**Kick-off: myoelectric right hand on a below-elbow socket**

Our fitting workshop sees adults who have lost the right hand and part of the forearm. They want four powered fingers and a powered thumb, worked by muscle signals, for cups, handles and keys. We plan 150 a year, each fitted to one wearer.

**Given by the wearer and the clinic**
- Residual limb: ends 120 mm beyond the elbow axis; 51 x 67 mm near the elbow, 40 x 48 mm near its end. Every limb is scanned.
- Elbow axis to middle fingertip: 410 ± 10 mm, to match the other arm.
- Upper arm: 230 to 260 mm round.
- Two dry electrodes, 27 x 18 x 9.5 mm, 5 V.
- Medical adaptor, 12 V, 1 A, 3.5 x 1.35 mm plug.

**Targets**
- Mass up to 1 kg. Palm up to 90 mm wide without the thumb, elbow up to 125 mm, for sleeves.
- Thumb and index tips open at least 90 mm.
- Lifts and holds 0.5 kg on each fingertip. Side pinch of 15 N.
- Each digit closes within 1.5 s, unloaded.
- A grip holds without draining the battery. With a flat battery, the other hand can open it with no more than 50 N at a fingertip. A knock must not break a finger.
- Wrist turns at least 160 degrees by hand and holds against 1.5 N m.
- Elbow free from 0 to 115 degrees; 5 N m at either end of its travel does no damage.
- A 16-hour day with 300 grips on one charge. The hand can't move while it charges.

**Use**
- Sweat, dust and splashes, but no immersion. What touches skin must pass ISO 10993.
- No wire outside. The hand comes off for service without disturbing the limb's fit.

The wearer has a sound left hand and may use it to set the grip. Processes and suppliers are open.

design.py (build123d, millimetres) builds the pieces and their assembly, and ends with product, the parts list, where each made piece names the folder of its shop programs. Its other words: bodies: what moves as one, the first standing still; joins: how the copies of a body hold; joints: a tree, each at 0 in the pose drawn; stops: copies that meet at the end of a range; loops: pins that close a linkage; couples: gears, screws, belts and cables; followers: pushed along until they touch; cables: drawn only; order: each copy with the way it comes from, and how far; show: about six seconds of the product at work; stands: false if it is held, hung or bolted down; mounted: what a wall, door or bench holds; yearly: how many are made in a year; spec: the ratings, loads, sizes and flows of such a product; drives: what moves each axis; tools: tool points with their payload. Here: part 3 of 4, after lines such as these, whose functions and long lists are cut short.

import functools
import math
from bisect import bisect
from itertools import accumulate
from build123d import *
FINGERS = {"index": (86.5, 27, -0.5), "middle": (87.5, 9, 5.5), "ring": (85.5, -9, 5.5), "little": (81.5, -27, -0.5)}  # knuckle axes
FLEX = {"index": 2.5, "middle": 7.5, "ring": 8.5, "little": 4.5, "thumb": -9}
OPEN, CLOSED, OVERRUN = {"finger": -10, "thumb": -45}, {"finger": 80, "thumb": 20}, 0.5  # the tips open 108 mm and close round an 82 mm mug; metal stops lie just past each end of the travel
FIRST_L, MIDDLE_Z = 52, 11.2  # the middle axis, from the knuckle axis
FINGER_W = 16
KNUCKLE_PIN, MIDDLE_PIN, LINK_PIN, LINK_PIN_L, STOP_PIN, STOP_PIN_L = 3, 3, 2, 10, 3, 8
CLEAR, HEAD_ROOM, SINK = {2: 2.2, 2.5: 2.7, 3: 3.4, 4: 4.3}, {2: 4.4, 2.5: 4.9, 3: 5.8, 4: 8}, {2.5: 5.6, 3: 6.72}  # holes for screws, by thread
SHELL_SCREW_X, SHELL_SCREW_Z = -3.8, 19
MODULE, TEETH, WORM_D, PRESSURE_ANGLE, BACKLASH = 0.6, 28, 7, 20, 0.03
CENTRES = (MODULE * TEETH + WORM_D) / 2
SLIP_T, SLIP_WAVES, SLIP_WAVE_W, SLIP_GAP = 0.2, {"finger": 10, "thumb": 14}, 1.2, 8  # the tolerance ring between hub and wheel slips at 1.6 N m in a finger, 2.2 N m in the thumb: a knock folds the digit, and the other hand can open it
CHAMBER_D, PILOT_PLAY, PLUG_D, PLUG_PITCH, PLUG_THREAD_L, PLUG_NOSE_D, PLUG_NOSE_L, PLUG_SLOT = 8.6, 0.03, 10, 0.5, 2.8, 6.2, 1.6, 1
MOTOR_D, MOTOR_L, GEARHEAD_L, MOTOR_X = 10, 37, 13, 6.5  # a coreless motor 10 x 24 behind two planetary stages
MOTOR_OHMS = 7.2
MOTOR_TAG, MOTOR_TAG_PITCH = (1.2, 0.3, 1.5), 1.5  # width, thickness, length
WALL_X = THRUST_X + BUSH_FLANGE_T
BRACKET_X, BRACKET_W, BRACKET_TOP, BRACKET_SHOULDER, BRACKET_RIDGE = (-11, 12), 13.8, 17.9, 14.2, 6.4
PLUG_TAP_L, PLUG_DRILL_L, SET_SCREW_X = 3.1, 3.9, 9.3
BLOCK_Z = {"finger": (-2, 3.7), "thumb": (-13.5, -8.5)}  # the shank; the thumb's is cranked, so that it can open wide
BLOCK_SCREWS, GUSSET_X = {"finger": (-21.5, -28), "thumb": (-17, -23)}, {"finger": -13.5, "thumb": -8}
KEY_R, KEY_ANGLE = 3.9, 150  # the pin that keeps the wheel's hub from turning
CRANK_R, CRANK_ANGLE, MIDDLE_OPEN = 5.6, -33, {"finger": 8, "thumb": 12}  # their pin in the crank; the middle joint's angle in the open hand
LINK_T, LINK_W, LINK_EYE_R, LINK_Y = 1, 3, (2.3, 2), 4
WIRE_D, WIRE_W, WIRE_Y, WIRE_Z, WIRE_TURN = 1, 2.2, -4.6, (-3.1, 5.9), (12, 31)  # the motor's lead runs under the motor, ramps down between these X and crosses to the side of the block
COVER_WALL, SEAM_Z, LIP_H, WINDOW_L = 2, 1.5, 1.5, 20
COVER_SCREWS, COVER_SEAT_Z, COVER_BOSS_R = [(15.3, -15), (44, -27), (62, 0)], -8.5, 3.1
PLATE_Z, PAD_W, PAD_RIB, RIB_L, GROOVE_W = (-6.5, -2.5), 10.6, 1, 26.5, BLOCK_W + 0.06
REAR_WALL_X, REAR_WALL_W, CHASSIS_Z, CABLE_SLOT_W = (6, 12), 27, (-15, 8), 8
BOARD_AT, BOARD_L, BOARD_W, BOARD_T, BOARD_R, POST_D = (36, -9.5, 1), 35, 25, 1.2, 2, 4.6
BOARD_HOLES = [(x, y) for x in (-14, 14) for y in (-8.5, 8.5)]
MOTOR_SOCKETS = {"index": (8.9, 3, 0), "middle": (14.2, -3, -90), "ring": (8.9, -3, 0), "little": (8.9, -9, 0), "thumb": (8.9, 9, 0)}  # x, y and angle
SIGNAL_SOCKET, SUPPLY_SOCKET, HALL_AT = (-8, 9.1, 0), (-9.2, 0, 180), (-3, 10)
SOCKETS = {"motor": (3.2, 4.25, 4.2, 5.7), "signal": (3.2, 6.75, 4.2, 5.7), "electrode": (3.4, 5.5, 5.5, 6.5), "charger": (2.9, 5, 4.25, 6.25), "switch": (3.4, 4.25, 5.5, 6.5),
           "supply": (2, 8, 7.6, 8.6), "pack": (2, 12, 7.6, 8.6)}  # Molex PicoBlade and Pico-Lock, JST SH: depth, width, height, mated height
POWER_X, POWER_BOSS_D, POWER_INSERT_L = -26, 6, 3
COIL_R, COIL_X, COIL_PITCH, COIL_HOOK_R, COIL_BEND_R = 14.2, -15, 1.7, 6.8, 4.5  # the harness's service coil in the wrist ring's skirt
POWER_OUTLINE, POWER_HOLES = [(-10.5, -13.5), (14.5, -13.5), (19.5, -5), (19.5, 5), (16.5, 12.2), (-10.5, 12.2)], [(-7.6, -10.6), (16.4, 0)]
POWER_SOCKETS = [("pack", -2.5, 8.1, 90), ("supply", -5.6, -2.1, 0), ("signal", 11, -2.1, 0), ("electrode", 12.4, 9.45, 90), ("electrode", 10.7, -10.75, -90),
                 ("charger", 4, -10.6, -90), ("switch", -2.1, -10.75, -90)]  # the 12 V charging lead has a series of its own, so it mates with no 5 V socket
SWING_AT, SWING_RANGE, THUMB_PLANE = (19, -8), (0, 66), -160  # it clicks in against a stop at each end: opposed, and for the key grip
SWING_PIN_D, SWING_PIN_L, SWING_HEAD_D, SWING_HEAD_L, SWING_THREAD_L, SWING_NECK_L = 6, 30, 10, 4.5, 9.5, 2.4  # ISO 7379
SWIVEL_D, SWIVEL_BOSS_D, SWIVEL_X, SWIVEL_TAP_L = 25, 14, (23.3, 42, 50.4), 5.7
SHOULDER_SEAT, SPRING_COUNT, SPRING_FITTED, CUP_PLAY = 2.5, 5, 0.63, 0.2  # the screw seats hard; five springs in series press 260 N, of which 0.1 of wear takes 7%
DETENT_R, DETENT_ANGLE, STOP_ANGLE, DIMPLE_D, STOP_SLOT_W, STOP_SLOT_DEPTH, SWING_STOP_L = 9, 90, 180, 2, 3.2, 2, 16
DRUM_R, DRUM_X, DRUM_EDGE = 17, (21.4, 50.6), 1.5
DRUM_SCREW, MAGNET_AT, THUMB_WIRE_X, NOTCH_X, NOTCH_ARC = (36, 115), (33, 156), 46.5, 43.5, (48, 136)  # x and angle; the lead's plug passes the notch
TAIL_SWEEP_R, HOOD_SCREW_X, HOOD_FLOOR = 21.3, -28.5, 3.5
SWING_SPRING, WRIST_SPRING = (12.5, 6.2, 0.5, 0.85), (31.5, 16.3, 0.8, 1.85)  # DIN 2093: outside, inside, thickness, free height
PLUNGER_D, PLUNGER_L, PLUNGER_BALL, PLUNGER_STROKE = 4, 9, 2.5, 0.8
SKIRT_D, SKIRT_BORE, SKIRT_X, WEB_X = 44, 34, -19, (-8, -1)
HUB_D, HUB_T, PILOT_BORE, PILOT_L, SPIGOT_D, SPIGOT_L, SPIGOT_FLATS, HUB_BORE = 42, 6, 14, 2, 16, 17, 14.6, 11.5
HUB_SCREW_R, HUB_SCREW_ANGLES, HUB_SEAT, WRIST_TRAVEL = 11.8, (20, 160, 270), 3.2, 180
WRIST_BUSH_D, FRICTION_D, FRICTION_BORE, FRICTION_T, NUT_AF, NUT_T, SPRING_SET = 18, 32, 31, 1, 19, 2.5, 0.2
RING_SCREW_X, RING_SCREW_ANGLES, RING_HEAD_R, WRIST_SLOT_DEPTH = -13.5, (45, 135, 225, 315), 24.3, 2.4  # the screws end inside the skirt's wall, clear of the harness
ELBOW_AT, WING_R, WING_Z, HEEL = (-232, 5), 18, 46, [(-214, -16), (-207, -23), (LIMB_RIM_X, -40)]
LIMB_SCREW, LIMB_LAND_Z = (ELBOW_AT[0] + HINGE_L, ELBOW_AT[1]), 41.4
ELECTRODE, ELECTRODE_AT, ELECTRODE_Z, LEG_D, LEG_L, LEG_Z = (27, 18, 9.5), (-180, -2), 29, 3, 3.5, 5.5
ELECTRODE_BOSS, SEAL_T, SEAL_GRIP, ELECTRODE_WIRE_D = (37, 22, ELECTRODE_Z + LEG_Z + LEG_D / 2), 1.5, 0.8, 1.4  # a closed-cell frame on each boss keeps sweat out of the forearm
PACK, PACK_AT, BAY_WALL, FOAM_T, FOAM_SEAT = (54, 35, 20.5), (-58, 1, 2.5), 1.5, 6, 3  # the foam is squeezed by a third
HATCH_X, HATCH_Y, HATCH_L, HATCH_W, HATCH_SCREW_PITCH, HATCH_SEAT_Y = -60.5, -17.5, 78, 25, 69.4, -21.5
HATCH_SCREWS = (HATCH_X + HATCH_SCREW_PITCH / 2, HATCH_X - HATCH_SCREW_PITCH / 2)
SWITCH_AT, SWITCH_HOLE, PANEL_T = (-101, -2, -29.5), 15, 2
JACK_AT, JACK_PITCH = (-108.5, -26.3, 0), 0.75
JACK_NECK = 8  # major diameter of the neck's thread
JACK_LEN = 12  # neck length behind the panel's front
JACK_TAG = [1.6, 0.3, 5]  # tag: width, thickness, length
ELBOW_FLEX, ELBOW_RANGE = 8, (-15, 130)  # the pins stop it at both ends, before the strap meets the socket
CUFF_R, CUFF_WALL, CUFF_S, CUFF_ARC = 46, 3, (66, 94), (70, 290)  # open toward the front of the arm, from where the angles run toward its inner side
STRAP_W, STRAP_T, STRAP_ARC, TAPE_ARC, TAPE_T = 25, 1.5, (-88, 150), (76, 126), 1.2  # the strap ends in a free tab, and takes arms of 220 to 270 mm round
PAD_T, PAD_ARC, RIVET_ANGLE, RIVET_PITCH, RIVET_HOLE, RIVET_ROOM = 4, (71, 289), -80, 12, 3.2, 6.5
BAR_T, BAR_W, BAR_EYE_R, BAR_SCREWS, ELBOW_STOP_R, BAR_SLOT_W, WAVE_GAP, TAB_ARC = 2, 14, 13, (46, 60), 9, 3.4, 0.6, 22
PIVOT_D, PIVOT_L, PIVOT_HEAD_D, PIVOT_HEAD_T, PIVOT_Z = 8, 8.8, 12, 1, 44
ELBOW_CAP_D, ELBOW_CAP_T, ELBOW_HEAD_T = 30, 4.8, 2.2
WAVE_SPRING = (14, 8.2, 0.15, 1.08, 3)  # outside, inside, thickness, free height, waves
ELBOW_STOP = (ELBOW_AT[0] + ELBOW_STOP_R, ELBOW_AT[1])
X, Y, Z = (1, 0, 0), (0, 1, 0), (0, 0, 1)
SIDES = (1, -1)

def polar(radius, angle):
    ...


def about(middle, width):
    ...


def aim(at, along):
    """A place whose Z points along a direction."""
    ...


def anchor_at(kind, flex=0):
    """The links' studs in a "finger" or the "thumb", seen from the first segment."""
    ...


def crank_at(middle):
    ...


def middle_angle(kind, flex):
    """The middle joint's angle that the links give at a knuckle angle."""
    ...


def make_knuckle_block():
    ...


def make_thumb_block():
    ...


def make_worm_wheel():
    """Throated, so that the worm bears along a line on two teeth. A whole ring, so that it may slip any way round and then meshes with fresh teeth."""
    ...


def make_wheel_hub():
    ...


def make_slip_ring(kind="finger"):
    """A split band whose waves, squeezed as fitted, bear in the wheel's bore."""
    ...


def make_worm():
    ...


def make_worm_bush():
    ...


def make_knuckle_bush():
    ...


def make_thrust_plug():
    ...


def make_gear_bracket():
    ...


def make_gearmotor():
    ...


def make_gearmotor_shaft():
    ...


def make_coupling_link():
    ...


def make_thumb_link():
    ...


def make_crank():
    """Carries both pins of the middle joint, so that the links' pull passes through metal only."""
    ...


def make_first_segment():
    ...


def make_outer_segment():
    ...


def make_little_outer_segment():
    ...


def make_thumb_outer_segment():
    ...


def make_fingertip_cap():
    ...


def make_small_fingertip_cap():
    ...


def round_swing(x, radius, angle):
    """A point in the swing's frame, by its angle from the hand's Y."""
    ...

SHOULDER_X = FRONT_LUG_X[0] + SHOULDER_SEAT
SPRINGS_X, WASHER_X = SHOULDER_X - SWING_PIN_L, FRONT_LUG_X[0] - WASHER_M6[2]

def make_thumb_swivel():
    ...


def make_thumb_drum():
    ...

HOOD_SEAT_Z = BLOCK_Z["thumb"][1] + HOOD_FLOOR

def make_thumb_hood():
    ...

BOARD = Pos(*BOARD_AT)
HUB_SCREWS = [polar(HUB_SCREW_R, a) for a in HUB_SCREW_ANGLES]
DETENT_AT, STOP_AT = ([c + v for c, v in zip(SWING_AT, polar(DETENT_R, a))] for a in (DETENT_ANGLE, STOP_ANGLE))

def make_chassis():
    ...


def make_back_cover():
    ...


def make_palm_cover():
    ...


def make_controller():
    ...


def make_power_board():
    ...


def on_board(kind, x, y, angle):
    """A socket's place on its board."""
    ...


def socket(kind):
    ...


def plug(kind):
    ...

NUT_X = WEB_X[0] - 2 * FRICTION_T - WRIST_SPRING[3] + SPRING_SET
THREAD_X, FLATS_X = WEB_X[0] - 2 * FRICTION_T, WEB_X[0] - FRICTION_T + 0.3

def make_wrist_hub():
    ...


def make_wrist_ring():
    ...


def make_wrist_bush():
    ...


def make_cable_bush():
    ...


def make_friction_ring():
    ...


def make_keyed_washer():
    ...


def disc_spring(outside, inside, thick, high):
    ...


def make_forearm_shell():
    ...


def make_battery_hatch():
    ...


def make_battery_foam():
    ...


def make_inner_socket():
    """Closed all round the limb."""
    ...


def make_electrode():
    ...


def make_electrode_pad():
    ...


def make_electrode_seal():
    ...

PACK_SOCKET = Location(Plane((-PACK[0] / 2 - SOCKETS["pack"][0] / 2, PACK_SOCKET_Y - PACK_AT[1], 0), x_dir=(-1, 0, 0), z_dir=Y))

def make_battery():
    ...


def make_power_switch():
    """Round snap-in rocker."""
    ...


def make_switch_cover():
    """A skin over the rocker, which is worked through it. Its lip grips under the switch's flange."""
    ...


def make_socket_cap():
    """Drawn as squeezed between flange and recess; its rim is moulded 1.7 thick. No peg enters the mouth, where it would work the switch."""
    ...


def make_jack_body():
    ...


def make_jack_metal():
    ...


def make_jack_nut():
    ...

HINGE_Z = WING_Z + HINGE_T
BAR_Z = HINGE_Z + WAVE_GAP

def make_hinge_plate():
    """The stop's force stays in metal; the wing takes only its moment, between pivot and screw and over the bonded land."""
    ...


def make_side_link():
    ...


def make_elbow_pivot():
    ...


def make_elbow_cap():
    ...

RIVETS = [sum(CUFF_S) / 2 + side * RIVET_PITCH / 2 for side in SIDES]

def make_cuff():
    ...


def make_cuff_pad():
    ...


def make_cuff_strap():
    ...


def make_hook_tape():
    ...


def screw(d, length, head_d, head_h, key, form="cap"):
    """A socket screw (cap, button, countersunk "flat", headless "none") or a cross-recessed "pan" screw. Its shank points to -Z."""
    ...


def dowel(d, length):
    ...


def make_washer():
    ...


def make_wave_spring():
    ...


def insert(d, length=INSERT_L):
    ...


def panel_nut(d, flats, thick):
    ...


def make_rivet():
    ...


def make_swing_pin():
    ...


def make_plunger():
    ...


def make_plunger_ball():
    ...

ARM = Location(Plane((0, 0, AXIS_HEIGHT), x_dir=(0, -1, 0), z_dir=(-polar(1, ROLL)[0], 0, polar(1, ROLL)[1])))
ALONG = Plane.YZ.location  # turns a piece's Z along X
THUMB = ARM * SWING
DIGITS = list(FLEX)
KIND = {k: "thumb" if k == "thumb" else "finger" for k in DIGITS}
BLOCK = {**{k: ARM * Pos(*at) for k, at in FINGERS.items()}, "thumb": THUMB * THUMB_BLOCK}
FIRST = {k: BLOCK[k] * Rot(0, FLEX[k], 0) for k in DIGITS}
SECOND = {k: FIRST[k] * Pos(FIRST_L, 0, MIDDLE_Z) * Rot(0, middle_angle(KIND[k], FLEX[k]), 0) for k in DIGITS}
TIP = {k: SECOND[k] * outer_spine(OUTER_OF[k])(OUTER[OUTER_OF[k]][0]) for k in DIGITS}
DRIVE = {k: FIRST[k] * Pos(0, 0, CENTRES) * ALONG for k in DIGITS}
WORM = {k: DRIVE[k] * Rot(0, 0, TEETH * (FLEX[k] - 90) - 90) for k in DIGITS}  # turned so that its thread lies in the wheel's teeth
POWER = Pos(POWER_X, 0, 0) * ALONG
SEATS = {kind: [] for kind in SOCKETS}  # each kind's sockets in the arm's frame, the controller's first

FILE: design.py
for board, listed in ((BOARD, [*(("motor", *at) for at in MOTOR_SOCKETS.values()), ("supply", *SUPPLY_SOCKET), ("signal", *SIGNAL_SOCKET)]), (POWER, POWER_SOCKETS)):
    for kind, *at in listed:
        SEATS[kind].append(board * on_board(kind, *at))
PACK_SEAT = Pos(*PACK_AT) * PACK_SOCKET
JACK = ARM * Pos(*JACK_AT) * Rot(90, 0, 0)
UPPER_ARM = ARM * Pos(*ELBOW_AT) * Rot(0, 0, 180 - ELBOW_FLEX)
CUFF = UPPER_ARM * Location(Plane((0, 0, 0), x_dir=(0, -1, 0), z_dir=X))


def link_place(k, side):
    (ax, az), (bx, bz) = anchor_at(KIND[k], FLEX[k]), crank_at(middle_angle(KIND[k], FLEX[k]))
    return FIRST[k] * Pos(ax, side * (LINK_Y + LINK_T / 2) + LINK_T / 2, az) * Rot(0, -math.degrees(math.atan2(bz - az, bx - ax)), 0) * Plane.XZ.location


def across(at, length):
    """A pin centred on the digit, at (x, z)."""
    return aim((at[0], -length / 2, at[1]), Y)


if __name__ == "__main__":
    block, wheel, wheel_hub, slip_ring, worm, bracket = make_knuckle_block(), make_worm_wheel(), make_wheel_hub(), make_slip_ring(), make_worm(), make_gear_bracket()
    worm_bush, knuckle_bush, thrust_plug, link, first = make_worm_bush(), make_knuckle_bush(), make_thrust_plug(), make_coupling_link(), make_first_segment()
    motor, shaft, crank, outer, cap, small_cap = make_gearmotor(), make_gearmotor_shaft(), make_crank(), make_outer_segment(), make_fingertip_cap(), make_small_fingertip_cap()
    knuckle_pin, middle_pin, link_pin, stop_pin, thumb_link = dowel(KNUCKLE_PIN, FINGER_W), dowel(MIDDLE_PIN, FINGER_W), dowel(LINK_PIN, LINK_PIN_L), dowel(STOP_PIN, STOP_PIN_L), make_thumb_link()
    set_screw, shell_screw, board_screw = screw(2, 2, 0, 0, 0.9, "none"), screw(2, 3, 4, 1.6, 1.9, "pan"), screw(2, 5, 3.8, 2, 1.5)
    block_screw, cover_screw, hatch_screw, hub_screw = screw(2.5, 10, 4.5, 2.5, 2), screw(2.5, 10, 4.5, 2.5, 2), screw(2.5, 8, 4.5, 2.5, 2), screw(3, 8, 5.5, 3, 2.5)
    arm_screw, bar_screw, elbow_screw = screw(3, 6, SINK[3], 1.86, 2, "flat"), screw(3, 6, 5.7, 1.65, 2, "button"), screw(4, 8, 7.6, ELBOW_HEAD_T, 2.5, "button")
    small_insert, large_insert, electrode, rivet = insert(2.5), insert(3), make_electrode(), make_rivet()
    bar, pivot, elbow_cap, wave = make_side_link(), make_elbow_pivot(), make_elbow_cap(), make_wave_spring()
    hinge_plate, hinge_screw = make_hinge_plate(), screw(3, 12, SINK[3], 1.86, 2, "flat")
    sockets, plugs = {kind: socket(kind) for kind in SOCKETS}, {kind: plug(kind) for kind in SOCKETS}
    swing_spring = disc_spring(*SWING_SPRING[:3], SPRING_FITTED)  # drawn as squeezed
    elbow = lambda side, z: ARM * Pos(*ELBOW_AT, side * z) * Rot(90 - 90 * side, 0, 0)
    radial = lambda x, r, a: aim(round_swing(x, r, a), round_swing(0, 1, a))
    assembly = Compound(children=[
        ARM * make_forearm_shell(),  # Forearm shell-1
        ARM * make_inner_socket(),  # Inner socket-1
        *[ARM * Pos(*ELECTRODE_AT, side * ELECTRODE_Z) * Rot(90 - 90 * side, 0, 0) * electrode for side in SIDES],  # Electrode
        *[ARM * Pos(*ELECTRODE_AT, side * (ELECTRODE_Z + ELECTRODE[2])) * Rot(90 - 90 * side, 0, 0) * make_electrode_pad() for side in SIDES],  # Electrode pad
        *[ARM * Pos(*ELECTRODE_AT, side * ELECTRODE_BOSS[2]) * Rot(90 - 90 * side, 0, 0) * make_electrode_seal() for side in SIDES],  # Electrode seal
        ARM * Pos(*PACK_AT) * make_battery(),  # Battery-1
        ARM * make_battery_hatch(),  # Battery hatch-1
        ARM * Pos(PACK_AT[0], HATCH_Y - FOAM_SEAT, PACK_AT[2]) * Rot(-90, 0, 0) * make_battery_foam(),  # Battery foam-1
        ARM * Pos(*SWITCH_AT) * Rot(180, 0, 0) * make_power_switch(),  # Power switch-1
        ARM * Pos(*SWITCH_AT) * Rot(180, 0, 0) * make_switch_cover(),  # Switch cover-1
        JACK * make_jack_body(),  # Charging socket-1
        JACK * make_jack_metal(),  # Charging contacts-1
        JACK * make_jack_nut(),  # Socket nut-1
        JACK * make_socket_cap(),  # Socket cap-1
        *[ARM * aim((RING_SCREW_X, *polar(RING_HEAD_R, a)), (0, *polar(1, a))) * arm_screw for a in RING_SCREW_ANGLES],  # Arm screw
        *[ARM * aim((*LIMB_SCREW, side * HINGE_Z), (0, 0, side)) * hinge_screw for side in SIDES],  # Hinge screw
        *[elbow(side, WING_Z) * hinge_plate for side in SIDES],  # Hinge plate
        *[ARM * aim((*LIMB_SCREW, side * LIMB_LAND_Z), (0, 0, side)) * large_insert for side in SIDES],  # Large insert
        *[UPPER_ARM * aim((s, 0, side * BAR_Z), (0, 0, side)) * large_insert for side in SIDES for s in BAR_SCREWS],  # Large insert
        *[UPPER_ARM * aim((s, 0, side * (BAR_Z + BAR_T)), (0, 0, side)) * bar_screw for side in SIDES for s in BAR_SCREWS],  # Link screw
        *[UPPER_ARM * Pos(0, 0, side * (BAR_Z + BAR_T / 2) - BAR_T / 2) * bar for side in SIDES],  # Side link
        *[elbow(side, PIVOT_Z) * pivot for side in SIDES],  # Elbow pivot
        *[elbow(side, HINGE_Z + (WAVE_GAP - WAVE_SPRING[3]) / 2) * wave for side in SIDES],  # Wave spring
        *[elbow(side, BAR_Z + BAR_T) * elbow_cap for side in SIDES],  # Elbow cap
        *[elbow(side, BAR_Z + BAR_T + ELBOW_CAP_T - ELBOW_HEAD_T) * elbow_screw for side in SIDES],  # Elbow screw
        *[ARM * aim((*ELBOW_STOP, side * WING_Z), (0, 0, side)) * stop_pin for side in SIDES],  # Stop pin
        CUFF * make_cuff(),  # Cuff-1
        CUFF * make_cuff_pad(),  # Cuff pad-1
        CUFF * make_cuff_strap(),  # Cuff strap-1
        CUFF * make_hook_tape(),  # Hook tape-1
        *[CUFF * aim((*polar(CUFF_R + STRAP_T, RIVET_ANGLE), s), (*polar(1, RIVET_ANGLE), 0)) * rivet for s in RIVETS],  # Rivet
        ARM * ALONG * make_wrist_ring(),  # Wrist ring-1
        ARM * Pos(WEB_X[0], 0, 0) * ALONG * make_wrist_bush(),  # Wrist bush-1
        ARM * Pos(WEB_X[1], 0, 0) * ALONG * make_friction_ring(),  # Friction ring-1
        ARM * ALONG * make_wrist_hub(),  # Wrist hub-1
        ARM * aim((HUB_T + PILOT_L, 0, 0), (-1, 0, 0)) * make_cable_bush(),  # Cable bush-1
        ARM * Pos(WEB_X[0] - 2 * FRICTION_T, 0, 0) * ALONG * make_keyed_washer(),  # Keyed washer-1
        ARM * aim((WEB_X[0] - 2 * FRICTION_T, 0, 0), (-1, 0, 0)) * disc_spring(*WRIST_SPRING),  # Wrist spring-1
        ARM * aim((NUT_X, 0, 0), (-1, 0, 0)) * panel_nut(SPIGOT_D, NUT_AF, NUT_T),  # Wrist nut-1
        ARM * aim((WEB_X[1] - WRIST_SLOT_DEPTH + 0.4, 0, HUB_SCREW_R), X) * stop_pin,  # Stop pin-3
        *[ARM * aim((HUB_SEAT, *at), (-1, 0, 0)) * hub_screw for at in HUB_SCREWS],  # Hub screw
        ARM * make_chassis(),  # Chassis-1
        ARM * make_back_cover(),  # Back cover-1
        ARM * make_palm_cover(),  # Palm cover-1
        *[ARM * aim((*at, COVER_SEAT_Z), (0, 0, -1)) * cover_screw for at in COVER_SCREWS],  # Cover screw
        *[ARM * aim((*at, PLATE_Z[1]), (0, 0, -1)) * small_insert for at in COVER_SCREWS],  # Small insert
        *[ARM * aim((x, HATCH_Y, PACK_AT[2]), (0, -1, 0)) * small_insert for x in HATCH_SCREWS],  # Small insert
        ARM * BOARD * make_controller(),  # Controller-1
        *[ARM * BOARD * Pos(*at, BOARD_T) * board_screw for at in BOARD_HOLES],  # Board screw
        ARM * POWER * make_power_board(),  # Power board-1
        *[ARM * POWER * Pos(*at) * insert(2, POWER_INSERT_L) for at in POWER_HOLES],  # Power board insert
        *[ARM * POWER * Pos(*at, BOARD_T) * screw(2, 4, 3.8, 2, 1.5) for at in POWER_HOLES],  # Power board screw
        *[ARM * at * sockets["motor"] for at in SEATS["motor"]],  # Motor socket
        *[ARM * at * plugs["motor"] for at in SEATS["motor"]],  # Motor plug
        *[ARM * at * sockets["supply"] for at in SEATS["supply"]],  # Supply socket
        *[ARM * at * plugs["supply"] for at in SEATS["supply"]],  # Supply plug
        *[ARM * at * sockets["signal"] for at in SEATS["signal"]],  # Signal socket
        *[ARM * at * plugs["signal"] for at in SEATS["signal"]],  # Signal plug
        *[ARM * at * sockets["electrode"] for at in SEATS["electrode"]],  # Electrode socket
        *[ARM * at * plugs["electrode"] for at in SEATS["electrode"]],  # Electrode plug
        *[ARM * at * sockets["charger"] for at in SEATS["charger"]],  # Charger socket
        *[ARM * at * plugs["charger"] for at in SEATS["charger"]],  # Charger plug
        *[ARM * at * sockets["switch"] for at in SEATS["switch"]],  # Switch socket
        *[ARM * at * plugs["switch"] for at in SEATS["switch"]],  # Switch plug
        *[ARM * at * sockets["pack"] for at in SEATS["pack"]],  # Pack socket
        *[ARM * at * plugs["pack"] for at in [*SEATS["pack"], PACK_SEAT]],  # Pack plug
        THUMB * make_thumb_swivel(),  # Thumb swivel-1
        THUMB * make_thumb_drum(),  # Thumb drum-1
        BLOCK["thumb"] * make_thumb_hood(),  # Thumb hood-1
        BLOCK["thumb"] * Pos(HOOD_SCREW_X, 0, HOOD_SEAT_Z) * screw(2.5, 8, 4.5, 2.5, 2),  # Hood screw-1
        THUMB * radial(DRUM_SCREW[0], DRUM_R - 1, DRUM_SCREW[1]) * screw(2.5, 8, SINK[2.5], 1.55, 1.5, "flat"),  # Drum screw-1
        THUMB * radial(MAGNET_AT[0], DRUM_R - 2.3, MAGNET_AT[1]) * dowel(3, 2),  # Magnet-1
        THUMB * aim((SHOULDER_X, 0, 0), (-1, 0, 0)) * make_swing_pin(),  # Swing pin-1

        THUMB * aim((WASHER_X, 0, 0), X) * make_washer(),  # Friction washer-1
        *[THUMB * aim((SPRINGS_X + (i + 1 - i % 2) * SPRING_FITTED, 0, 0), (1 if i % 2 else -1, 0, 0)) * swing_spring for i in range(SPRING_COUNT)],  # Swing spring
        ARM * aim((SWIVEL_X[0] - 0.35, *DETENT_AT), X) * make_plunger(),  # Plunger-1
        ARM * aim((SWIVEL_X[0] - 0.35, *DETENT_AT), X) * make_plunger_ball(),  # Plunger ball-1
        *[BLOCK[k] * block for k in FINGERS],  # Knuckle block
        BLOCK["thumb"] * make_thumb_block(),  # Thumb block-1
        *[BLOCK[k] * Pos(x, 0, BLOCK_Z[KIND[k]][1]) * block_screw for k in DIGITS for x in BLOCK_SCREWS[KIND[k]]],  # Block screw
        *[ARM * aim((x, HATCH_SEAT_Y, PACK_AT[2]), (0, -1, 0)) * hatch_screw for x in HATCH_SCREWS],  # Hatch screw
        *[BLOCK[k] * Plane.XZ.location * wheel for k in DIGITS],  # Worm wheel
        *[BLOCK[k] * Plane.XZ.location * wheel_hub for k in DIGITS],  # Wheel hub
        *[BLOCK[k] * Plane.XZ.location * slip_ring for k in FINGERS],  # Slip ring
        BLOCK["thumb"] * Plane.XZ.location * make_slip_ring("thumb"),  # Thumb slip ring-1
        *[BLOCK[k] * across((0, 0), FINGER_W) * knuckle_pin for k in DIGITS],  # Knuckle pin
        ARM * aim((SWIVEL_X[0] + STOP_SLOT_DEPTH - 0.3, *STOP_AT), (-1, 0, 0)) * dowel(STOP_PIN, SWING_STOP_L),  # Swing stop-1
        *[BLOCK[k] * across(polar(KEY_R, KEY_ANGLE), LINK_PIN_L) * link_pin for k in DIGITS],  # Link pin
        *[SECOND[k] * across(polar(CRANK_R, CRANK_ANGLE), LINK_PIN_L) * link_pin for k in DIGITS],  # Link pin
        *[link_place(k, side) * link for k in FINGERS for side in SIDES],  # Coupling link
        *[link_place("thumb", side) * thumb_link for side in SIDES],  # Thumb link
        *[FIRST[k] * bracket for k in DIGITS],  # Gear bracket
        *[FIRST[k] * aim((0, side * BRACKET_W / 2, 0), (0, -side, 0)) * knuckle_bush for k in DIGITS for side in SIDES],  # Knuckle bush
        *[FIRST[k] * aim((FIRST_L, side * BRACKET_W / 2, MIDDLE_Z), (0, -side, 0)) * knuckle_bush for k in DIGITS for side in SIDES],  # Knuckle bush
        *[DRIVE[k] * Pos(0, 0, WALL_X) * worm_bush for k in DIGITS],  # Worm bush
        *[DRIVE[k] * Pos(0, 0, BRACKET_X[0]) * thrust_plug for k in DIGITS],  # Thrust plug
        *[WORM[k] * worm for k in DIGITS],  # Worm
        *[DRIVE[k] * Pos(0, 0, MOTOR_X) * Rot(180, 0, 0) * motor for k in FINGERS],  # Gearmotor
        *[WORM[k] * Pos(0, 0, MOTOR_X) * Rot(180, 0, 0) * shaft for k in FINGERS],  # Gearmotor shaft
        DRIVE["thumb"] * Pos(0, 0, MOTOR_X) * Rot(180, 0, 0) * make_gearmotor(),  # Thumb gearmotor-1
        WORM["thumb"] * Pos(0, 0, MOTOR_X) * Rot(180, 0, 0) * make_gearmotor_shaft(),  # Thumb gearmotor shaft-1
        *[FIRST[k] * aim((SET_SCREW_X, MOTOR_D / 2 + 2, CENTRES), Y) * set_screw for k in DIGITS],  # Set screw
        *[FIRST[k] * first for k in DIGITS],  # First segment
        *[FIRST[k] * Pos(SHELL_SCREW_X, 0, SHELL_SCREW_Z) * shell_screw for k in DIGITS],  # Segment screw
        *[SECOND[k] * across((0, 0), FINGER_W) * middle_pin for k in DIGITS],  # Middle pin
        *[SECOND[k] * crank for k in DIGITS],  # Crank
        *[SECOND[k] * outer for k in DIGITS[:3]],  # Outer segment
        SECOND["little"] * make_little_outer_segment(),  # Little outer segment-1
        SECOND["thumb"] * make_thumb_outer_segment(),  # Thumb outer segment-1
        *[TIP[k] * cap for k in DIGITS[:3]],  # Fingertip cap
        *[TIP[k] * small_cap for k in DIGITS[3:]],  # Small fingertip cap
    ])


def made(name, material, finish, **more):
    return {name: {"folder": name.lower().replace(" ", "_"), "material": material, "finish": finish, **more}}


def thread(male, d, pitch, start, end):
    return {"male": male, "d": d, "pitch": pitch, "from": [*start], "to": [*end]}


GLOSS, BLACK_METAL, ALLOY = "#0b0c0f paint", "black anodised", "aluminium 7075-T6"
PIECES = {
    **made("Forearm shell", "PA12", GLOSS), **made("Inner socket", "PA12", "#d9bfa6 plastic"), **made("Battery hatch", "PA12", GLOSS), **made("Battery foam", "foam", "dark grey foam"),
    **made("Cuff", "PA12", GLOSS), **made("Cuff pad", "foam", "black foam"), **made("Cuff strap", "fabric", "black fabric"), **made("Elbow cap", "PA12", GLOSS),
    **made("Side link", "stainless steel 304", "blackened steel"), **made("Elbow pivot", "stainless steel 303", "stainless steel", threads=[thread(False, 4, 0.7, (0, 0, PIVOT_L), (0, 0, -PIVOT_HEAD_T))]),
    **made("Hinge plate", ALLOY, BLACK_METAL), **made("Wrist ring", "aluminium 6061-T6", BLACK_METAL), **made("Wrist bush", "acetal (POM)", "black plastic"), **made("Friction ring", "acetal (POM)", "black plastic"),
    **made("Wrist hub", ALLOY, BLACK_METAL, threads=[thread(True, SPIGOT_D, 1, (0, 0, THREAD_X), (0, 0, -SPIGOT_L))]), **made("Keyed washer", "stainless steel 304", "stainless steel"),
    **made("Cable bush", "acetal (POM)", "black plastic"), **made("Chassis", ALLOY, BLACK_METAL), **made("Back cover", "PA12", GLOSS), **made("Palm cover", "PA12", GLOSS), **made("Controller", "FR4", "green plastic"),
    **made("Thumb swivel", ALLOY, BLACK_METAL), **made("Thumb drum", "PA12", GLOSS), **made("Thumb hood", "PA12", GLOSS),
    **made("Knuckle block", ALLOY, BLACK_METAL), **made("Worm wheel", "phosphor bronze", "bronze"), **made("Coupling link", "stainless spring steel 301", "stainless steel"),
    **made("Thumb block", ALLOY, BLACK_METAL), **made("Wheel hub", "stainless steel 303", "stainless steel"), **made("Thumb link", "stainless spring steel 301", "stainless steel"),
    **made("Crank", ALLOY, BLACK_METAL), **made("Electrode pad", "foam", "black foam"), **made("Electrode seal", "foam", "black foam"), **made("Power board", "FR4", "green plastic"),
    **made("Gear bracket", ALLOY, BLACK_METAL, threads=[thread(False, PLUG_D, PLUG_PITCH, (BRACKET_X[0], 0, CENTRES), (BRACKET_X[0] + PLUG_TAP_L, 0, CENTRES))]),
    **made("Knuckle bush", "phosphor bronze", "bronze"), **made("Worm bush", "phosphor bronze", "bronze"),
    **made("Thrust plug", "phosphor bronze", "bronze", threads=[thread(True, PLUG_D, PLUG_PITCH, (0, 0, 0), (0, 0, PLUG_THREAD_L))]), **made("Worm", "stainless steel 420", "stainless steel"),
    **made("First segment", "PA12", GLOSS), **made("Outer segment", "PA12", GLOSS), **made("Little outer segment", "PA12", GLOSS), **made("Thumb outer segment", "PA12", GLOSS),
    **made("Fingertip cap", "silicone", "#24262b rubber"), **made("Small fingertip cap", "silicone", "#24262b rubber"),
    **made("Switch cover", "silicone", "#24262b rubber"), **made("Socket cap", "silicone", "#24262b rubber"),
    **{name + part: {"bought": f"geared DC motor 10 mm, coreless 10 x 24 with two planetary stages, hardened shaft with two flats, 7.4 V, {MOTOR_OHMS} ohm, {gearing}", "finish": "steel", "material": "steel", "grams": grams}
       for name, gearing in (("Gearmotor", "36:1, 385 rpm, 0.14 N m at 0.95 A"), ("Thumb gearmotor", "49:1, 283 rpm, 0.19 N m at 0.95 A")) for part, grams in (("", 15.5), (" shaft", 0.5))},
    **{name: {"bought": f"tolerance ring 11 x 12 x 5 for torque limiters, {waves} waves, slips at {torque} N m", "finish": "stainless steel", "material": "stainless spring steel 301", "grams": 0.3, "flexible": True}
       for name, waves, torque in (("Slip ring", SLIP_WAVES["finger"], 1.6), ("Thumb slip ring", SLIP_WAVES["thumb"], 2.2))},
    "Electrode": {"bought": "dry myoelectric electrode with amplifier 27 x 18 x 9.5, 5 V", "finish": "grey plastic", "material": "ABS", "grams": 4.5},
    "Battery": {"bought": "lithium polymer pack 2S 7.4 V 2000 mAh, 6 A, with protection circuit, balancer, thermistor and Pico-Lock header of 4 ways", "finish": "blue plastic", "material": "lithium cell", "grams": 75},
    "Power switch": {"bought": "round rocker switch, hole 15, on-off, 3 A 250 V", "finish": "black plastic", "material": "PA6", "grams": 3},
    **{name: {"bought": "DC barrel socket, panel 3.5 x 1.35, M8, 12 V 1 A", "finish": finish, "material": material, "grams": grams, **more} for name, finish, material, grams, more in (
        ("Charging socket", "black plastic", "pa6, glass-filled", 0.79, {"threads": [thread(True, JACK_NECK, JACK_PITCH, (0, 0, -JACK_LEN), (0, 0, 0))]}),
        ("Charging contacts", "nickel", "brass, nickel-plated", 0.18, {}),
        ("Socket nut", "nickel", "brass, nickel-plated", 0.62, {"threads": [thread(False, JACK_NECK, JACK_PITCH, (0, 0, -3.9), (0, 0, -2.1))]}))},
    "Wrist nut": {"bought": "thin panel nut M16x1, hexagon 19, 2.5 thick, brass", "finish": "nickel", "material": "brass", "grams": 2.4, "threads": [thread(False, SPIGOT_D, 1, (0, 0, 0), (0, 0, NUT_T))]},
    "Wrist spring": {"bought": "disc spring DIN 2093 C, 31.5 x 16.3 x 0.8, 687 N", "finish": "steel", "material": "spring steel", "grams": 3.6, "flexible": True},
    "Swing spring": {"bought": "disc spring DIN 2093 B, 12.5 x 6.2 x 0.5, 293 N", "finish": "steel", "material": "spring steel", "grams": 0.36, "flexible": True},
    "Wave spring": {"bought": "wave spring washer 8 x 14 x 0.15, for 8 mm shaft, 25 N", "finish": "steel", "material": "spring steel", "grams": 0.12, "flexible": True},
    "Swing pin": {"bought": "shoulder screw 6 x 30, M5, ISO 7379, 12.9", "finish": "blackened steel", "material": "steel", "grams": 10.4, "threads": [thread(True, 5, 0.8, (0, 0, -SWING_NECK_L), (0, 0, -SWING_THREAD_L))]},
    "Plunger": {"bought": "ball plunger M4 x 9, slot, steel, 4 to 9 N", "finish": "steel", "material": "steel", "grams": 0.6, "threads": [thread(True, PLUNGER_D, 0.7, (0, 0, 0), (0, 0, -PLUNGER_L))]},
    "Plunger ball": {"bought": "ball plunger M4 x 9, slot, steel, 4 to 9 N", "finish": "steel", "material": "steel", "grams": 0.06},
    "Hook tape": {"bought": "self-adhesive hook tape 20 mm", "finish": "black fabric", "material": "PA6", "grams": 0.4},
    **{f"{kind.capitalize()} {part}": {"bought": f"{series} {word}, {ways} ways", "finish": "white plastic", "material": "PA6", "grams": grams}
       for kind, series, ways, grams in (("motor", "Molex PicoBlade", 2, 0.06), ("signal", "Molex PicoBlade", 4, 0.1), ("electrode", "Molex PicoBlade", 3, 0.08), ("charger", "JST SH 1.0, 1 A", 3, 0.08),
                                         ("switch", "Molex PicoBlade", 2, 0.06), ("supply", "Molex Pico-Lock 2.0, 6.5 A", 2, 0.12), ("pack", "Molex Pico-Lock 2.0, 6.5 A", 4, 0.18))
       for part, word in (("socket", "header"), ("plug", "plug"))},
    **{name: {"bought": f"hardened dowel pin {d} m6 x {length}, steel, ISO 8734", "finish": "steel", "material": "hardened steel, 60 HRC", "grams": grams} for name, d, length, grams in (
        ("Knuckle pin", KNUCKLE_PIN, FINGER_W, 0.89), ("Middle pin", MIDDLE_PIN, FINGER_W, 0.89), ("Link pin", LINK_PIN, LINK_PIN_L, 0.25), ("Stop pin", STOP_PIN, STOP_PIN_L, 0.44), ("Swing stop", STOP_PIN, SWING_STOP_L, 0.89))},
    "Segment screw": {"bought": "ISO7045 M2x3", "finish": "blackened steel"},
    **{name: {"bought": size} for name, size in {
        "Set screw": "ISO4026 M2x2", "Hatch screw": "ISO4762 M2.5x8", "Power board screw": "ISO4762 M2x4", "Power board insert": "INSERT M2x3",
        "Board screw": "ISO4762 M2x5", "Block screw": "ISO4762 M2.5x10", "Cover screw": "ISO4762 M2.5x10", "Hood screw": "ISO4762 M2.5x8", "Hub screw": "ISO4762 M3x8",
        "Arm screw": "ISO10642 M3x6", "Hinge screw": "ISO10642 M3x12", "Drum screw": "ISO10642 M2.5x8", "Link screw": "ISO7380 M3x6", "Elbow screw": "ISO7380 M4x8", "Small insert": "INSERT M2.5x4", "Large insert": "INSERT M3x4",
        "Rivet": "RIVET 3x4.5", "Friction washer": "NYLON M6", "Magnet": "MAGNET 3x2"}.items()},
}


def point(place, *at):
    return [round(v, 3) for v in (place * Pos(*at)).position]


def way(place, *along):
    return [round(v, 5) for v in ((place * Pos(*along)).position - place.position).normalized()]


def copies(name, *numbers):
    return [f"{name}-{k}" for k in numbers]


def put(what, place=None, along=None, travel=30):
    step = {"put": [what] if isinstance(what, str) else what}
    return step if place is None else {**step, "from": way(place, *along), "travel": travel}


def hinge(name, on, moves, place, at, axis, **more):
    return {"name": name, "type": "hinge", "on": on, "moves": moves, "at": point(place, *at), "axis": way(place, *axis), **more}


def cable(d, finish, *runs):
    """runs: (body, place, points). A point may carry its direction; the others lie along the line between their neighbours."""
    stops = [(name, Vector(point(place, *p[:3])), way(place, *p[3:]) if p[3:] else None) for name, place, points in runs for p in points]
    chord = lambda k: [*(stops[min(k + 1, len(stops) - 1)][1] - stops[max(k - 1, 0)][1]).normalized()]
    return {"d": d, "finish": finish, "through": [[name, [*at], along or chord(k)] for k, (name, at, along) in enumerate(stops)]}


NUMBER = {k: i for i, k in enumerate(DIGITS, 1)}
BASE = {k: "thumb base" if k == "thumb" else "hand" for k in DIGITS}
OUTER_COPY = dict(zip(DIGITS, [*copies("Outer segment", 1, 2, 3), "Little outer segment-1", "Thumb outer segment-1"]))
CAP_COPY = dict(zip(DIGITS, [*copies("Fingertip cap", 1, 2, 3), *copies("Small fingertip cap", 1, 2)]))
RANGE = {k: (OPEN[KIND[k]] - FLEX[k], CLOSED[KIND[k]] - FLEX[k]) for k in DIGITS}
THUMB_OWN = {"Knuckle block": "Thumb block", "Slip ring": "Thumb slip ring", "Coupling link": "Thumb link", "Gearmotor": "Thumb gearmotor", "Gearmotor shaft": "Thumb gearmotor shaft"}
# Peak is the stall that ends a grip, and speed is unloaded. Rated holds for one second in ten, 0.2 W in the winding on average: the worm keeps a grip without current.
RATING = {"finger": {"rated": 0.55, "peak": 1.05, "speed": 82}, "thumb": {"rated": 0.75, "peak": 1.4, "speed": 60}}  # worm and its bearings pass on 27% when nearly dry
BACK, DOWN = (-1, 0, 0), (0, 0, -1)
SWING_SPRINGS = copies("Swing spring", *range(1, SPRING_COUNT + 1))
ON_CONTROLLER = [*(("Motor", i) for i in NUMBER.values()), ("Supply", 1), ("Signal", 1)]
ON_POWER_BOARD = [("Pack", 1), ("Electrode", 1), ("Electrode", 2), ("Charger", 1), ("Switch", 1), ("Supply", 2), ("Signal", 2)]  # the last two are the wrist harness


def one(name, k):
    return f"{THUMB_OWN[name]}-1" if k == "thumb" and name in THUMB_OWN else f"{name}-{NUMBER[k]}"


def two(name, k):
    return copies(THUMB_OWN[name], 1, 2) if k == "thumb" and name in THUMB_OWN else copies(name, 2 * NUMBER[k] - 1, 2 * NUMBER[k])


def crank_pin(k):
    return f"Link pin-{len(DIGITS) + NUMBER[k]}"


def cheek_bushes(k):
    last = 2 * (len(DIGITS) + NUMBER[k])
    return copies("Knuckle bush", last - 1, last)


def root_copies(k):
    return [one(name, k) for name in ("Knuckle block", "Wheel hub", "Slip ring", "Worm wheel", "Knuckle pin", "Link pin")]


def digit_bodies(k):
    return {f"{k} first segment": [*(one(name, k) for name in ("First segment", "Gear bracket", "Worm bush", "Thrust plug", "Gearmotor", "Set screw", "Segment screw")), *two("Knuckle bush", k), *cheek_bushes(k)],
            f"{k} worm": [one("Worm", k), one("Gearmotor shaft", k)],
            f"{k} outer segment": [OUTER_COPY[k], CAP_COPY[k], one("Crank", k), one("Middle pin", k)],
            f"{k} links": [*two("Coupling link", k), crank_pin(k)]}


def digit_joins(k):
    return [*([bush, one("Gear bracket", k), "press"] for bush in (*two("Knuckle bush", k), one("Worm bush", k))),
            *([one(pin, k), one(name, k), how] for pin, how in (("Knuckle pin", "press"), ("Link pin", "glue")) for name in ("Knuckle block", "Wheel hub")),
            *([one("Slip ring", k), one(name, k), "press"] for name in ("Wheel hub", "Worm wheel")),
            *([crank_pin(k), link, "glue"] for link in two("Coupling link", k)),  # retaining compound; lugs and cheeks shut both link pins in as well
            *([bush, one("First segment", k), "glue"] for bush in (*two("Knuckle bush", k), *cheek_bushes(k))), [one("Crank", k), OUTER_COPY[k], "glue"],  # epoxy
            [one("Middle pin", k), one("Crank", k), "press"], [CAP_COPY[k], OUTER_COPY[k], "snap"],
            *([one(name, k), one("Gear bracket", k), "glue"] for name in ("Thrust plug", "Set screw", "Segment screw"))]  # thread locker, which a key still undoes


def digit_joints(k):
    first, (x, z) = f"{k} first segment", anchor_at(KIND[k])
    return [hinge(f"{k} knuckle", BASE[k], first, BLOCK[k], (0, 0, 0), Y, range=RANGE[k]),
            hinge(f"{k} worm", first, f"{k} worm", FIRST[k], (0, 0, CENTRES), X),
            hinge(f"{k} middle joint", first, f"{k} outer segment", SECOND[k], (0, 0, 0), Y),
            hinge(f"{k} link", BASE[k], f"{k} links", BLOCK[k], (x, 0, z), Y)]


def digit_order(k):
    first, second, left = FIRST[k], SECOND[k], (0, -1, 0)
    bushes, links = [*two("Knuckle bush", k), *cheek_bushes(k)], two("Coupling link", k)
    return [{"group": f"{k} drive", "steps": [
                put(one("Gear bracket", k)), *(put(one(name, k), first, BACK, 22) for name in ("Worm bush", "Worm", "Thrust plug")),
                put([one("Gearmotor", k), one("Gearmotor shaft", k)], first, X, 15), put(one("Set screw", k), first, Y, 6), put(one("First segment", k), first, X, 56),
                put(one("Segment screw", k), first, Z, 8), *(put(bush, first, out, 6) for bush, out in zip(bushes, (Y, left) * 2))]},
            {"group": f"{k} tip", "steps": [put(OUTER_COPY[k]), put(one("Crank", k), second, Y, 14)]},
            {"group": f"{k} clutch", "steps": [put(one("Wheel hub", k)), put(one("Slip ring", k), first, left, 8), put(one("Worm wheel", k), first, Y, 8)]},
            {"group": k, "steps": [
                put(one("Knuckle block", k)), put(f"@{k} clutch", BLOCK[k], X, 20), put(one("Link pin", k), first, Y, 12), put(links[0], first, Y, 6), put(links[1], first, left, 6),
                put(f"@{k} tip", second, Z, 25), put(crank_pin(k), first, Y, 16), put(f"@{k} drive", first, Z, 35), put(one("Knuckle pin", k), first, Y, 20),
                put(one("Middle pin", k), first, Y, 20), put(CAP_COPY[k], TIP[k], X, 20)]}]


def plug_in(listed):
    return [put(f"{kind} plug-{i}", ARM * SEATS[kind.lower()][i - 1], Z, SOCKETS[kind.lower()][2] - 1) for kind, i in listed]


def outlet(kind, number=0, pin=0.0):
    """Where a lead leaves a plug, and which way."""
    place = PACK_SEAT if kind == "pack" and number else SEATS[kind][number]
    return (*point(place, 0, pin, SOCKETS[kind][3]), *way(place, *Z))


def against(stop):
    return (*stop[:3], *(-v for v in stop[3:]))


def over_edge(stop, radius, y):
    """From the passage beside the battery's well round the power board's edge into a plug."""
    x, u, z, _, _, out = stop
    return [(x - radius - 8, y, z + out * radius, *X), (x - radius, (u + y) / 2, z + out * radius, 1, (u - y) / 8, 0), against(stop)]


def motor_lead(k):
    """From the tags under the motor, then between the ears and beside the block into the palm, where its slack lies."""
    tags, (low, high), (foot, head) = MOTOR_X + MOTOR_L + MOTOR_TAG[2] / 2, WIRE_Z, WIRE_TURN
    runs = [(f"{k} first segment", FIRST[k], [(tags, 0, CENTRES, *DOWN), (tags, 0, high + 2.5, *DOWN), (tags - 3, 0, high - 0.5, *BACK), (head + 1, 0, high - 0.3, *BACK),
                                              (foot + 7, 0, low + 3.2, -2, 0, -1), (foot - 1, WIRE_Y + 0.1, low - 0.5, -1, 0, -0.4)])]
    if k == "thumb":
        runs += [(BASE[k], BLOCK[k], [(-2.5, WIRE_Y - 0.2, -7.5, -3, -0.2, -2.5)]),
                 (BASE[k], THUMB, [(*round_swing(THUMB_WIRE_X, 10.2, -10), *round_swing(0, 1, 88))]),
                 ("hand", THUMB, [(*round_swing(THUMB_WIRE_X, r, a), *round_swing(0, 1, heading)) for r, a, heading in ((9.7, 85, 170), (13, 120, 145), (19.5, 125, 132))])]
    else:
        runs += [(BASE[k], BLOCK[k], [(-4.5, WIRE_Y, -2.6, -1, 0, 0.4), (-13, WIRE_Y, 0.8, *BACK), (-WINDOW_L, WIRE_Y, 0.8, *BACK)])]
    return cable(WIRE_D, "black rubber", *runs, ("hand", ARM, [*LEAD_WAYS[k], against(outlet("motor", NUMBER[k] - 1))]))


def through_wrist(start, lane, hand):
    """The three leads lie side by side in a loose coil, which takes the wrist's twist and pays out to let the hand stand 60 mm off the forearm."""
    radius, hook, mouth = COIL_R + lane * COIL_PITCH, COIL_HOOK_R + lane * COIL_PITCH, -SPIGOT_L - 0.5
    round_about = lambda z, r, x, a, rise: (x, polar(r, a)[0], z + polar(r, a)[1], rise, *polar(1, a + 90))
    coil = [round_about(0, radius, COIL_X - drop, a, rise) for drop, a, rise in ((2, 100, 0.25), (0, 160, 0), (0, 215, 0), (2, 270, -0.3))]
    inward = [round_about(COIL_HOOK_R - COIL_R, hook, mouth - COIL_BEND_R + lift, a, rise) for lift, a, rise in ((1.5, -5, -0.33), (0, 60, 0))]
    enters = Vector(inward[-1][:3]) + Vector(1, *inward[-1][4:]) * COIL_BEND_R
    return ("forearm", ARM, [*start, *coil, *inward, (*enters, *X)]), ("hand", ARM, hand)


def supply_lead(side):
    start, radius = outlet("supply", 1, side), 7.3 + side
    curl = [(x, start[1] + polar(radius, a)[0], start[2] + radius + polar(radius, a)[1], rise, *polar(1, a + 90)) for x, a, rise in ((start[0], -45, 0), (-22.6, 0, 0.45))]
    return through_wrist([start, *curl], min(side, 0), [(-3, -1.3 - 0.3 * side, 1.2 + 1.3 * side, *X), (REAR_WALL_X[1], -2 - side, 2.4, *X), (17, -5.7 - side, 3.3 + 0.7 * side, 1, -2.3, 0.2), against(outlet("supply", 0, -side))])


def signal_lead():
    return through_wrist([outlet("signal", 1), (-14.4, 13, 2.2, 0, 0.4, 1), (-15, *polar(COIL_R + COIL_PITCH, 55), -0.1, *polar(1, 145))], 1,
                         [(REAR_WALL_X[1], 1.5, 0, *X), (17.2, 1.5, 4.4, 1, 0, 5), (18.5, 1.5, 8.8, 1, 0, 3), (23.3, 0.6, 12.6, *X), against(outlet("signal"))])


def pack_lead(pin):
    """In a loop behind the well, which lets the pack's plug come out of the hatchway, and over the well to the power board."""
    end = outlet("pack", 0, pin)
    return [outlet("pack", 1, pin), (-91, 10, PACK_AT[2] - pin, -1, 0.3, 0), (-101, 8 + pin, 6 - pin), (-101, 1 + pin, 16), (-88, end[1], 19, *X), *over_edge(end, 5, end[1])]


def switch_lead(side):
    end = outlet("switch", 0, -side * 0.625)
    return [(SWITCH_AT[0] + 2.4, SWITCH_AT[1] + side * 3.5, -12.5, *X), (-80, end[1], -15.5), *over_edge(end, 4.4, end[1])]


def electrode_lead(side):
    end, start = outlet("electrode", side < 0), [(ELECTRODE_AT[0] + ELECTRODE[0] / 2 + x, ELECTRODE_AT[1] + 5, side * (ELECTRODE_BOSS[2] - ELECTRODE_WIRE_D / 2), *X) for x in (0, 8)]
    return [*start, (-115, 6, side * 26), (-80, 8, side * 20), *over_edge(end, 4.6, end[1] - 1.5)]


JACK_END = (JACK_AT[0], JACK_AT[1] + JACK_LEN + JACK_TAG[2], JACK_AT[2])
LEAD_WAYS = {"index": [(60, 20.5, 5), (52, 10, 12), (46.5, -2, 13, -1, -3, -0.5)], "middle": [(60, 4.4, 11, -1, 0, 0.8), (53.5, -1, 15.5), (50.6, -9, 13, -0.5, -3, -2)],
             "ring": [(58, -14.5, 9.5), (48.6, -13, 12.6, *BACK)], "little": [(56, -31.6, 4, -1, 0, 1), (49, -26, 11.5), (45, -21, 12, -1, 2, -1.2)],
             "thumb": [(45.6, 3, 11.3, -1, -6, 0.3)]}

product = {
    "name": "Myoelectric hand on a below-elbow socket",
    "yearly": 150,
    "pieces": PIECES,
    "bodies": {
        "forearm": ["Forearm shell-1"],
        "cuff": ["Cuff-1", "Cuff pad-1", "Cuff strap-1", "Hook tape-1", *copies("Rivet", 1, 2),  # the strap's free end peels off the hook tape
                 *copies("Side link", 1, 2), *copies("Link screw", 1, 2, 3, 4), *copies("Large insert", 3, 4, 5, 6)],
        "hand": [*(f"{name}-1" for name in ("Wrist hub", "Cable bush", "Keyed washer", "Wrist spring", "Wrist nut", "Chassis", "Back cover", "Palm cover", "Controller", "Supply socket", "Supply plug",
                                            "Signal socket", "Signal plug", "Swing pin", "Swing stop", "Plunger")), "Stop pin-3",
                 *(copy for name, count in (("Hub screw", 3), ("Cover screw", 3), ("Small insert", 3), ("Board screw", 4), ("Motor socket", 5), ("Motor plug", 5), ("Block screw", 8))
                   for copy in copies(name, *range(1, count + 1))),
                 *(copy for k in FINGERS for copy in root_copies(k))],
        "detent ball": ["Plunger ball-1"],
        "thumb base": ["Thumb swivel-1", "Thumb drum-1", "Thumb hood-1", "Hood screw-1", "Drum screw-1", "Magnet-1", "Friction washer-1", *SWING_SPRINGS, *two("Block screw", "thumb"),
                       *root_copies("thumb")],
        **{name: listed for k in DIGITS for name, listed in digit_bodies(k).items()}},
    "joins": [
        *(join for k in DIGITS for join in digit_joins(k)),
        *([copy, "Inner socket-1", "press"] for copy in copies("Large insert", 1, 2)),  # all inserts are knurled and melted in
        *([copy, "Cuff-1", "press"] for copy in copies("Large insert", 3, 4, 5, 6)),
        *([copy, "Back cover-1", "press"] for copy in copies("Small insert", 1, 2, 3)),
        *([copy, "Forearm shell-1", "press"] for copy in (*copies("Small insert", 4, 5), *copies("Power board insert", 1, 2))),
        *([f"{name}-{i}", f"Hinge plate-{i}", "press"] for i in (1, 2) for name in ("Elbow pivot", "Stop pin")),
        *([f"{name}-{i}", "Forearm shell-1", "glue"] for i in (1, 2) for name in ("Hinge plate", "Elbow pivot")),  # epoxy
        *(join for i in (1, 2) for join in ([f"Electrode pad-{i}", f"Electrode-{i}", "glue"], [f"Electrode seal-{i}", "Inner socket-1", "glue"])),
        ["Switch cover-1", "Power switch-1", "snap"], ["Socket cap-1", "Forearm shell-1", "press"],  # the cap pulls out by hand
        ["Power switch-1", "Forearm shell-1", "snap"], ["Battery foam-1", "Battery hatch-1", "glue"], ["Cuff pad-1", "Cuff-1", "glue"], ["Hook tape-1", "Cuff-1", "glue"],
        ["Wrist bush-1", "Wrist ring-1", "press"], ["Stop pin-3", "Wrist hub-1", "press"], ["Swing stop-1", "Chassis-1", "press"], ["Magnet-1", "Thumb drum-1", "glue"],
        *([*pair, "glue"] for pair in (("Plunger-1", "Chassis-1"), ("Wrist nut-1", "Wrist hub-1"), ("Elbow screw-1", "Elbow pivot-1"), ("Elbow screw-2", "Elbow pivot-2"))),  # thread locker keeps these settings
        ["Pack plug-2", "Battery-1", "press"],  # all plugs have friction locks and pull out by hand
        *(join for board, listed in (("Controller-1", ON_CONTROLLER), ("Power board-1", ON_POWER_BOARD)) for kind, i in listed
          for join in ([f"{kind} socket-{i}", board, "solder"], [f"{kind} plug-{i}", f"{kind} socket-{i}", "press"]))],
    "joints": [
        hinge("elbow", "forearm", "cuff", ARM, (*ELBOW_AT, 0), DOWN, range=[a - ELBOW_FLEX for a in ELBOW_RANGE], holds_by=["Wave spring-1", "Side link-1"]),  # when worn, the arm moves and holds it
        hinge("wrist", "forearm", "hand", ARM, (0, 0, 0), X, range=about(0, WRIST_TRAVEL), holds_by=["Keyed washer-1", "Wrist bush-1"], lifted=True),
        hinge("thumb swing", "hand", "thumb base", THUMB, (SWIVEL_X[1], 0, 0), X, range=SWING_RANGE, holds_by=["Friction washer-1", "Chassis-1"]),
        {"name": "detent", "type": "slide", "on": "hand", "moves": "detent ball", "at": point(ARM, SWIVEL_X[0], *DETENT_AT), "axis": way(ARM, *BACK), "range": [0, PLUNGER_STROKE]},
        *(joint for k in DIGITS for joint in digit_joints(k))],
    "stops": [{"joint": joint, "at": at, "between": pair} for joint, ends, pair in (
        ("elbow", [a - ELBOW_FLEX for a in ELBOW_RANGE], ["Side link-1", "Stop pin-1"]),
        ("wrist", about(0, WRIST_TRAVEL), ["Stop pin-3", "Wrist ring-1"]),
        ("thumb swing", SWING_RANGE, ["Thumb swivel-1", "Swing stop-1"])) for at in ends],
    "loops": [{"between": [f"{k} links", f"{k} outer segment"], "at": point(SECOND[k] * Plane.XZ.location, *polar(CRANK_R, CRANK_ANGLE)), "axis": way(FIRST[k], *Y)} for k in DIGITS],
    "couples": [{"follows": f"{k} worm", "drive": f"{k} knuckle", "ratio": TEETH, "between": [one("Worm", k), one("Worm wheel", k)]} for k in DIGITS],
    "followers": [{"joint": "detent", "between": ["Plunger ball-1", "Thumb swivel-1"], "toward": -1}],
    "drives": [{"joint": f"{k} knuckle", "by": [one("Gearmotor", k), one("Gearmotor shaft", k)], **RATING[KIND[k]]} for k in DIGITS],
    "tools": [{"on": CAP_COPY[k], "at": point(TIP[k], 10, 0, -5), "payload_kg": 0.5} for k in DIGITS],
    # Rails: the pack gives 7.4 V, 6 A at most, to the power board, and there through a 6.3 A fuse and a MOSFET to the wrist harness.
    # The MOSFET conducts only while the rocker switch (which stops all drives) and the charging socket's switch tag are both closed, so a plug in the socket turns the hand off.
    # The socket takes a medical class II adaptor of 12 V, 1 A, and feeds an 8.4 V, 0.83 A charger through a fuse and a diode; the charger reads the pack's thermistor. All tags are sleeved.
    # Each motor hangs on its own interlocked MOSFET bridge by a twin lead. Winding, bridge and shunt let 0.98 A through a stalled motor, so five take 4.9 A, and 5.6 A at worst on a full pack.
    # The processor pulses them down to 7.4 V on a full pack (they freewheel between pulses), reads their currents, and switches each off as it stalls, since its worm holds.
    # The controller makes 5 V, 10 mA for the two electrodes and 3.3 V, 40 mA for processor, radio (grips and thresholds are set over it), buzzer (low battery) and the thumb's Hall switch.
    # Each electrode has a three-core lead to the power board; a four-core lead takes both signals on through the wrist to dividers and analogue inputs.
    "cables": [
        *(motor_lead(k) for k in DIGITS),
        *(cable(d, finish, ("forearm", ARM, pack_lead(pin))) for d, finish, pin in ((1.5, "red rubber", 3), (1.5, "black rubber", 1), (1, "white rubber", -2))),
        cable(1.3, "blue rubber", ("forearm", ARM, [(*JACK_END, *Y), (-103, -2, -1.5, 4, 1, -3), (-95, 3, -10), (-82, 4, -16, 4, 0, -1), *over_edge(outlet("charger"), 4.4, 4)])),
        *(cable(0.9, "yellow rubber", ("forearm", ARM, switch_lead(side))) for side in SIDES),
        *(cable(ELECTRODE_WIRE_D, "grey rubber", ("forearm", ARM, electrode_lead(side))) for side in SIDES),
        *(cable(1.5, finish, *supply_lead(side)) for finish, side in (("red rubber", 1), ("black rubber", -1))),
        cable(1.4, "grey rubber", *signal_lead())],
    "order": [
        *(step for k in DIGITS for step in digit_order(k)),
        {"group": "swivel", "steps": [
            put("Thumb swivel-1"), put("Thumb drum-1", THUMB, X, 35), put("Drum screw-1", THUMB, round_swing(0, 1, DRUM_SCREW[1]), 12), put("Magnet-1", THUMB, round_swing(0, 1, MAGNET_AT[1]), 6),
            put("Friction washer-1", THUMB, X, 8), *(put(copy, THUMB, BACK, 8) for copy in SWING_SPRINGS[::-1])]},
        {"group": "hub", "steps": [put("Wrist hub-1"), put("Stop pin-3", ARM, BACK, 20), put("Cable bush-1", ARM, X, 30)]},
        {"group": "collar", "steps": [put("Wrist ring-1"), put("Wrist bush-1", ARM, BACK, 22)]},
        {"group": "controller", "steps": [put("Controller-1"), put([f"{kind} socket-{i}" for kind, i in ON_CONTROLLER], ARM, Z, 10)]},
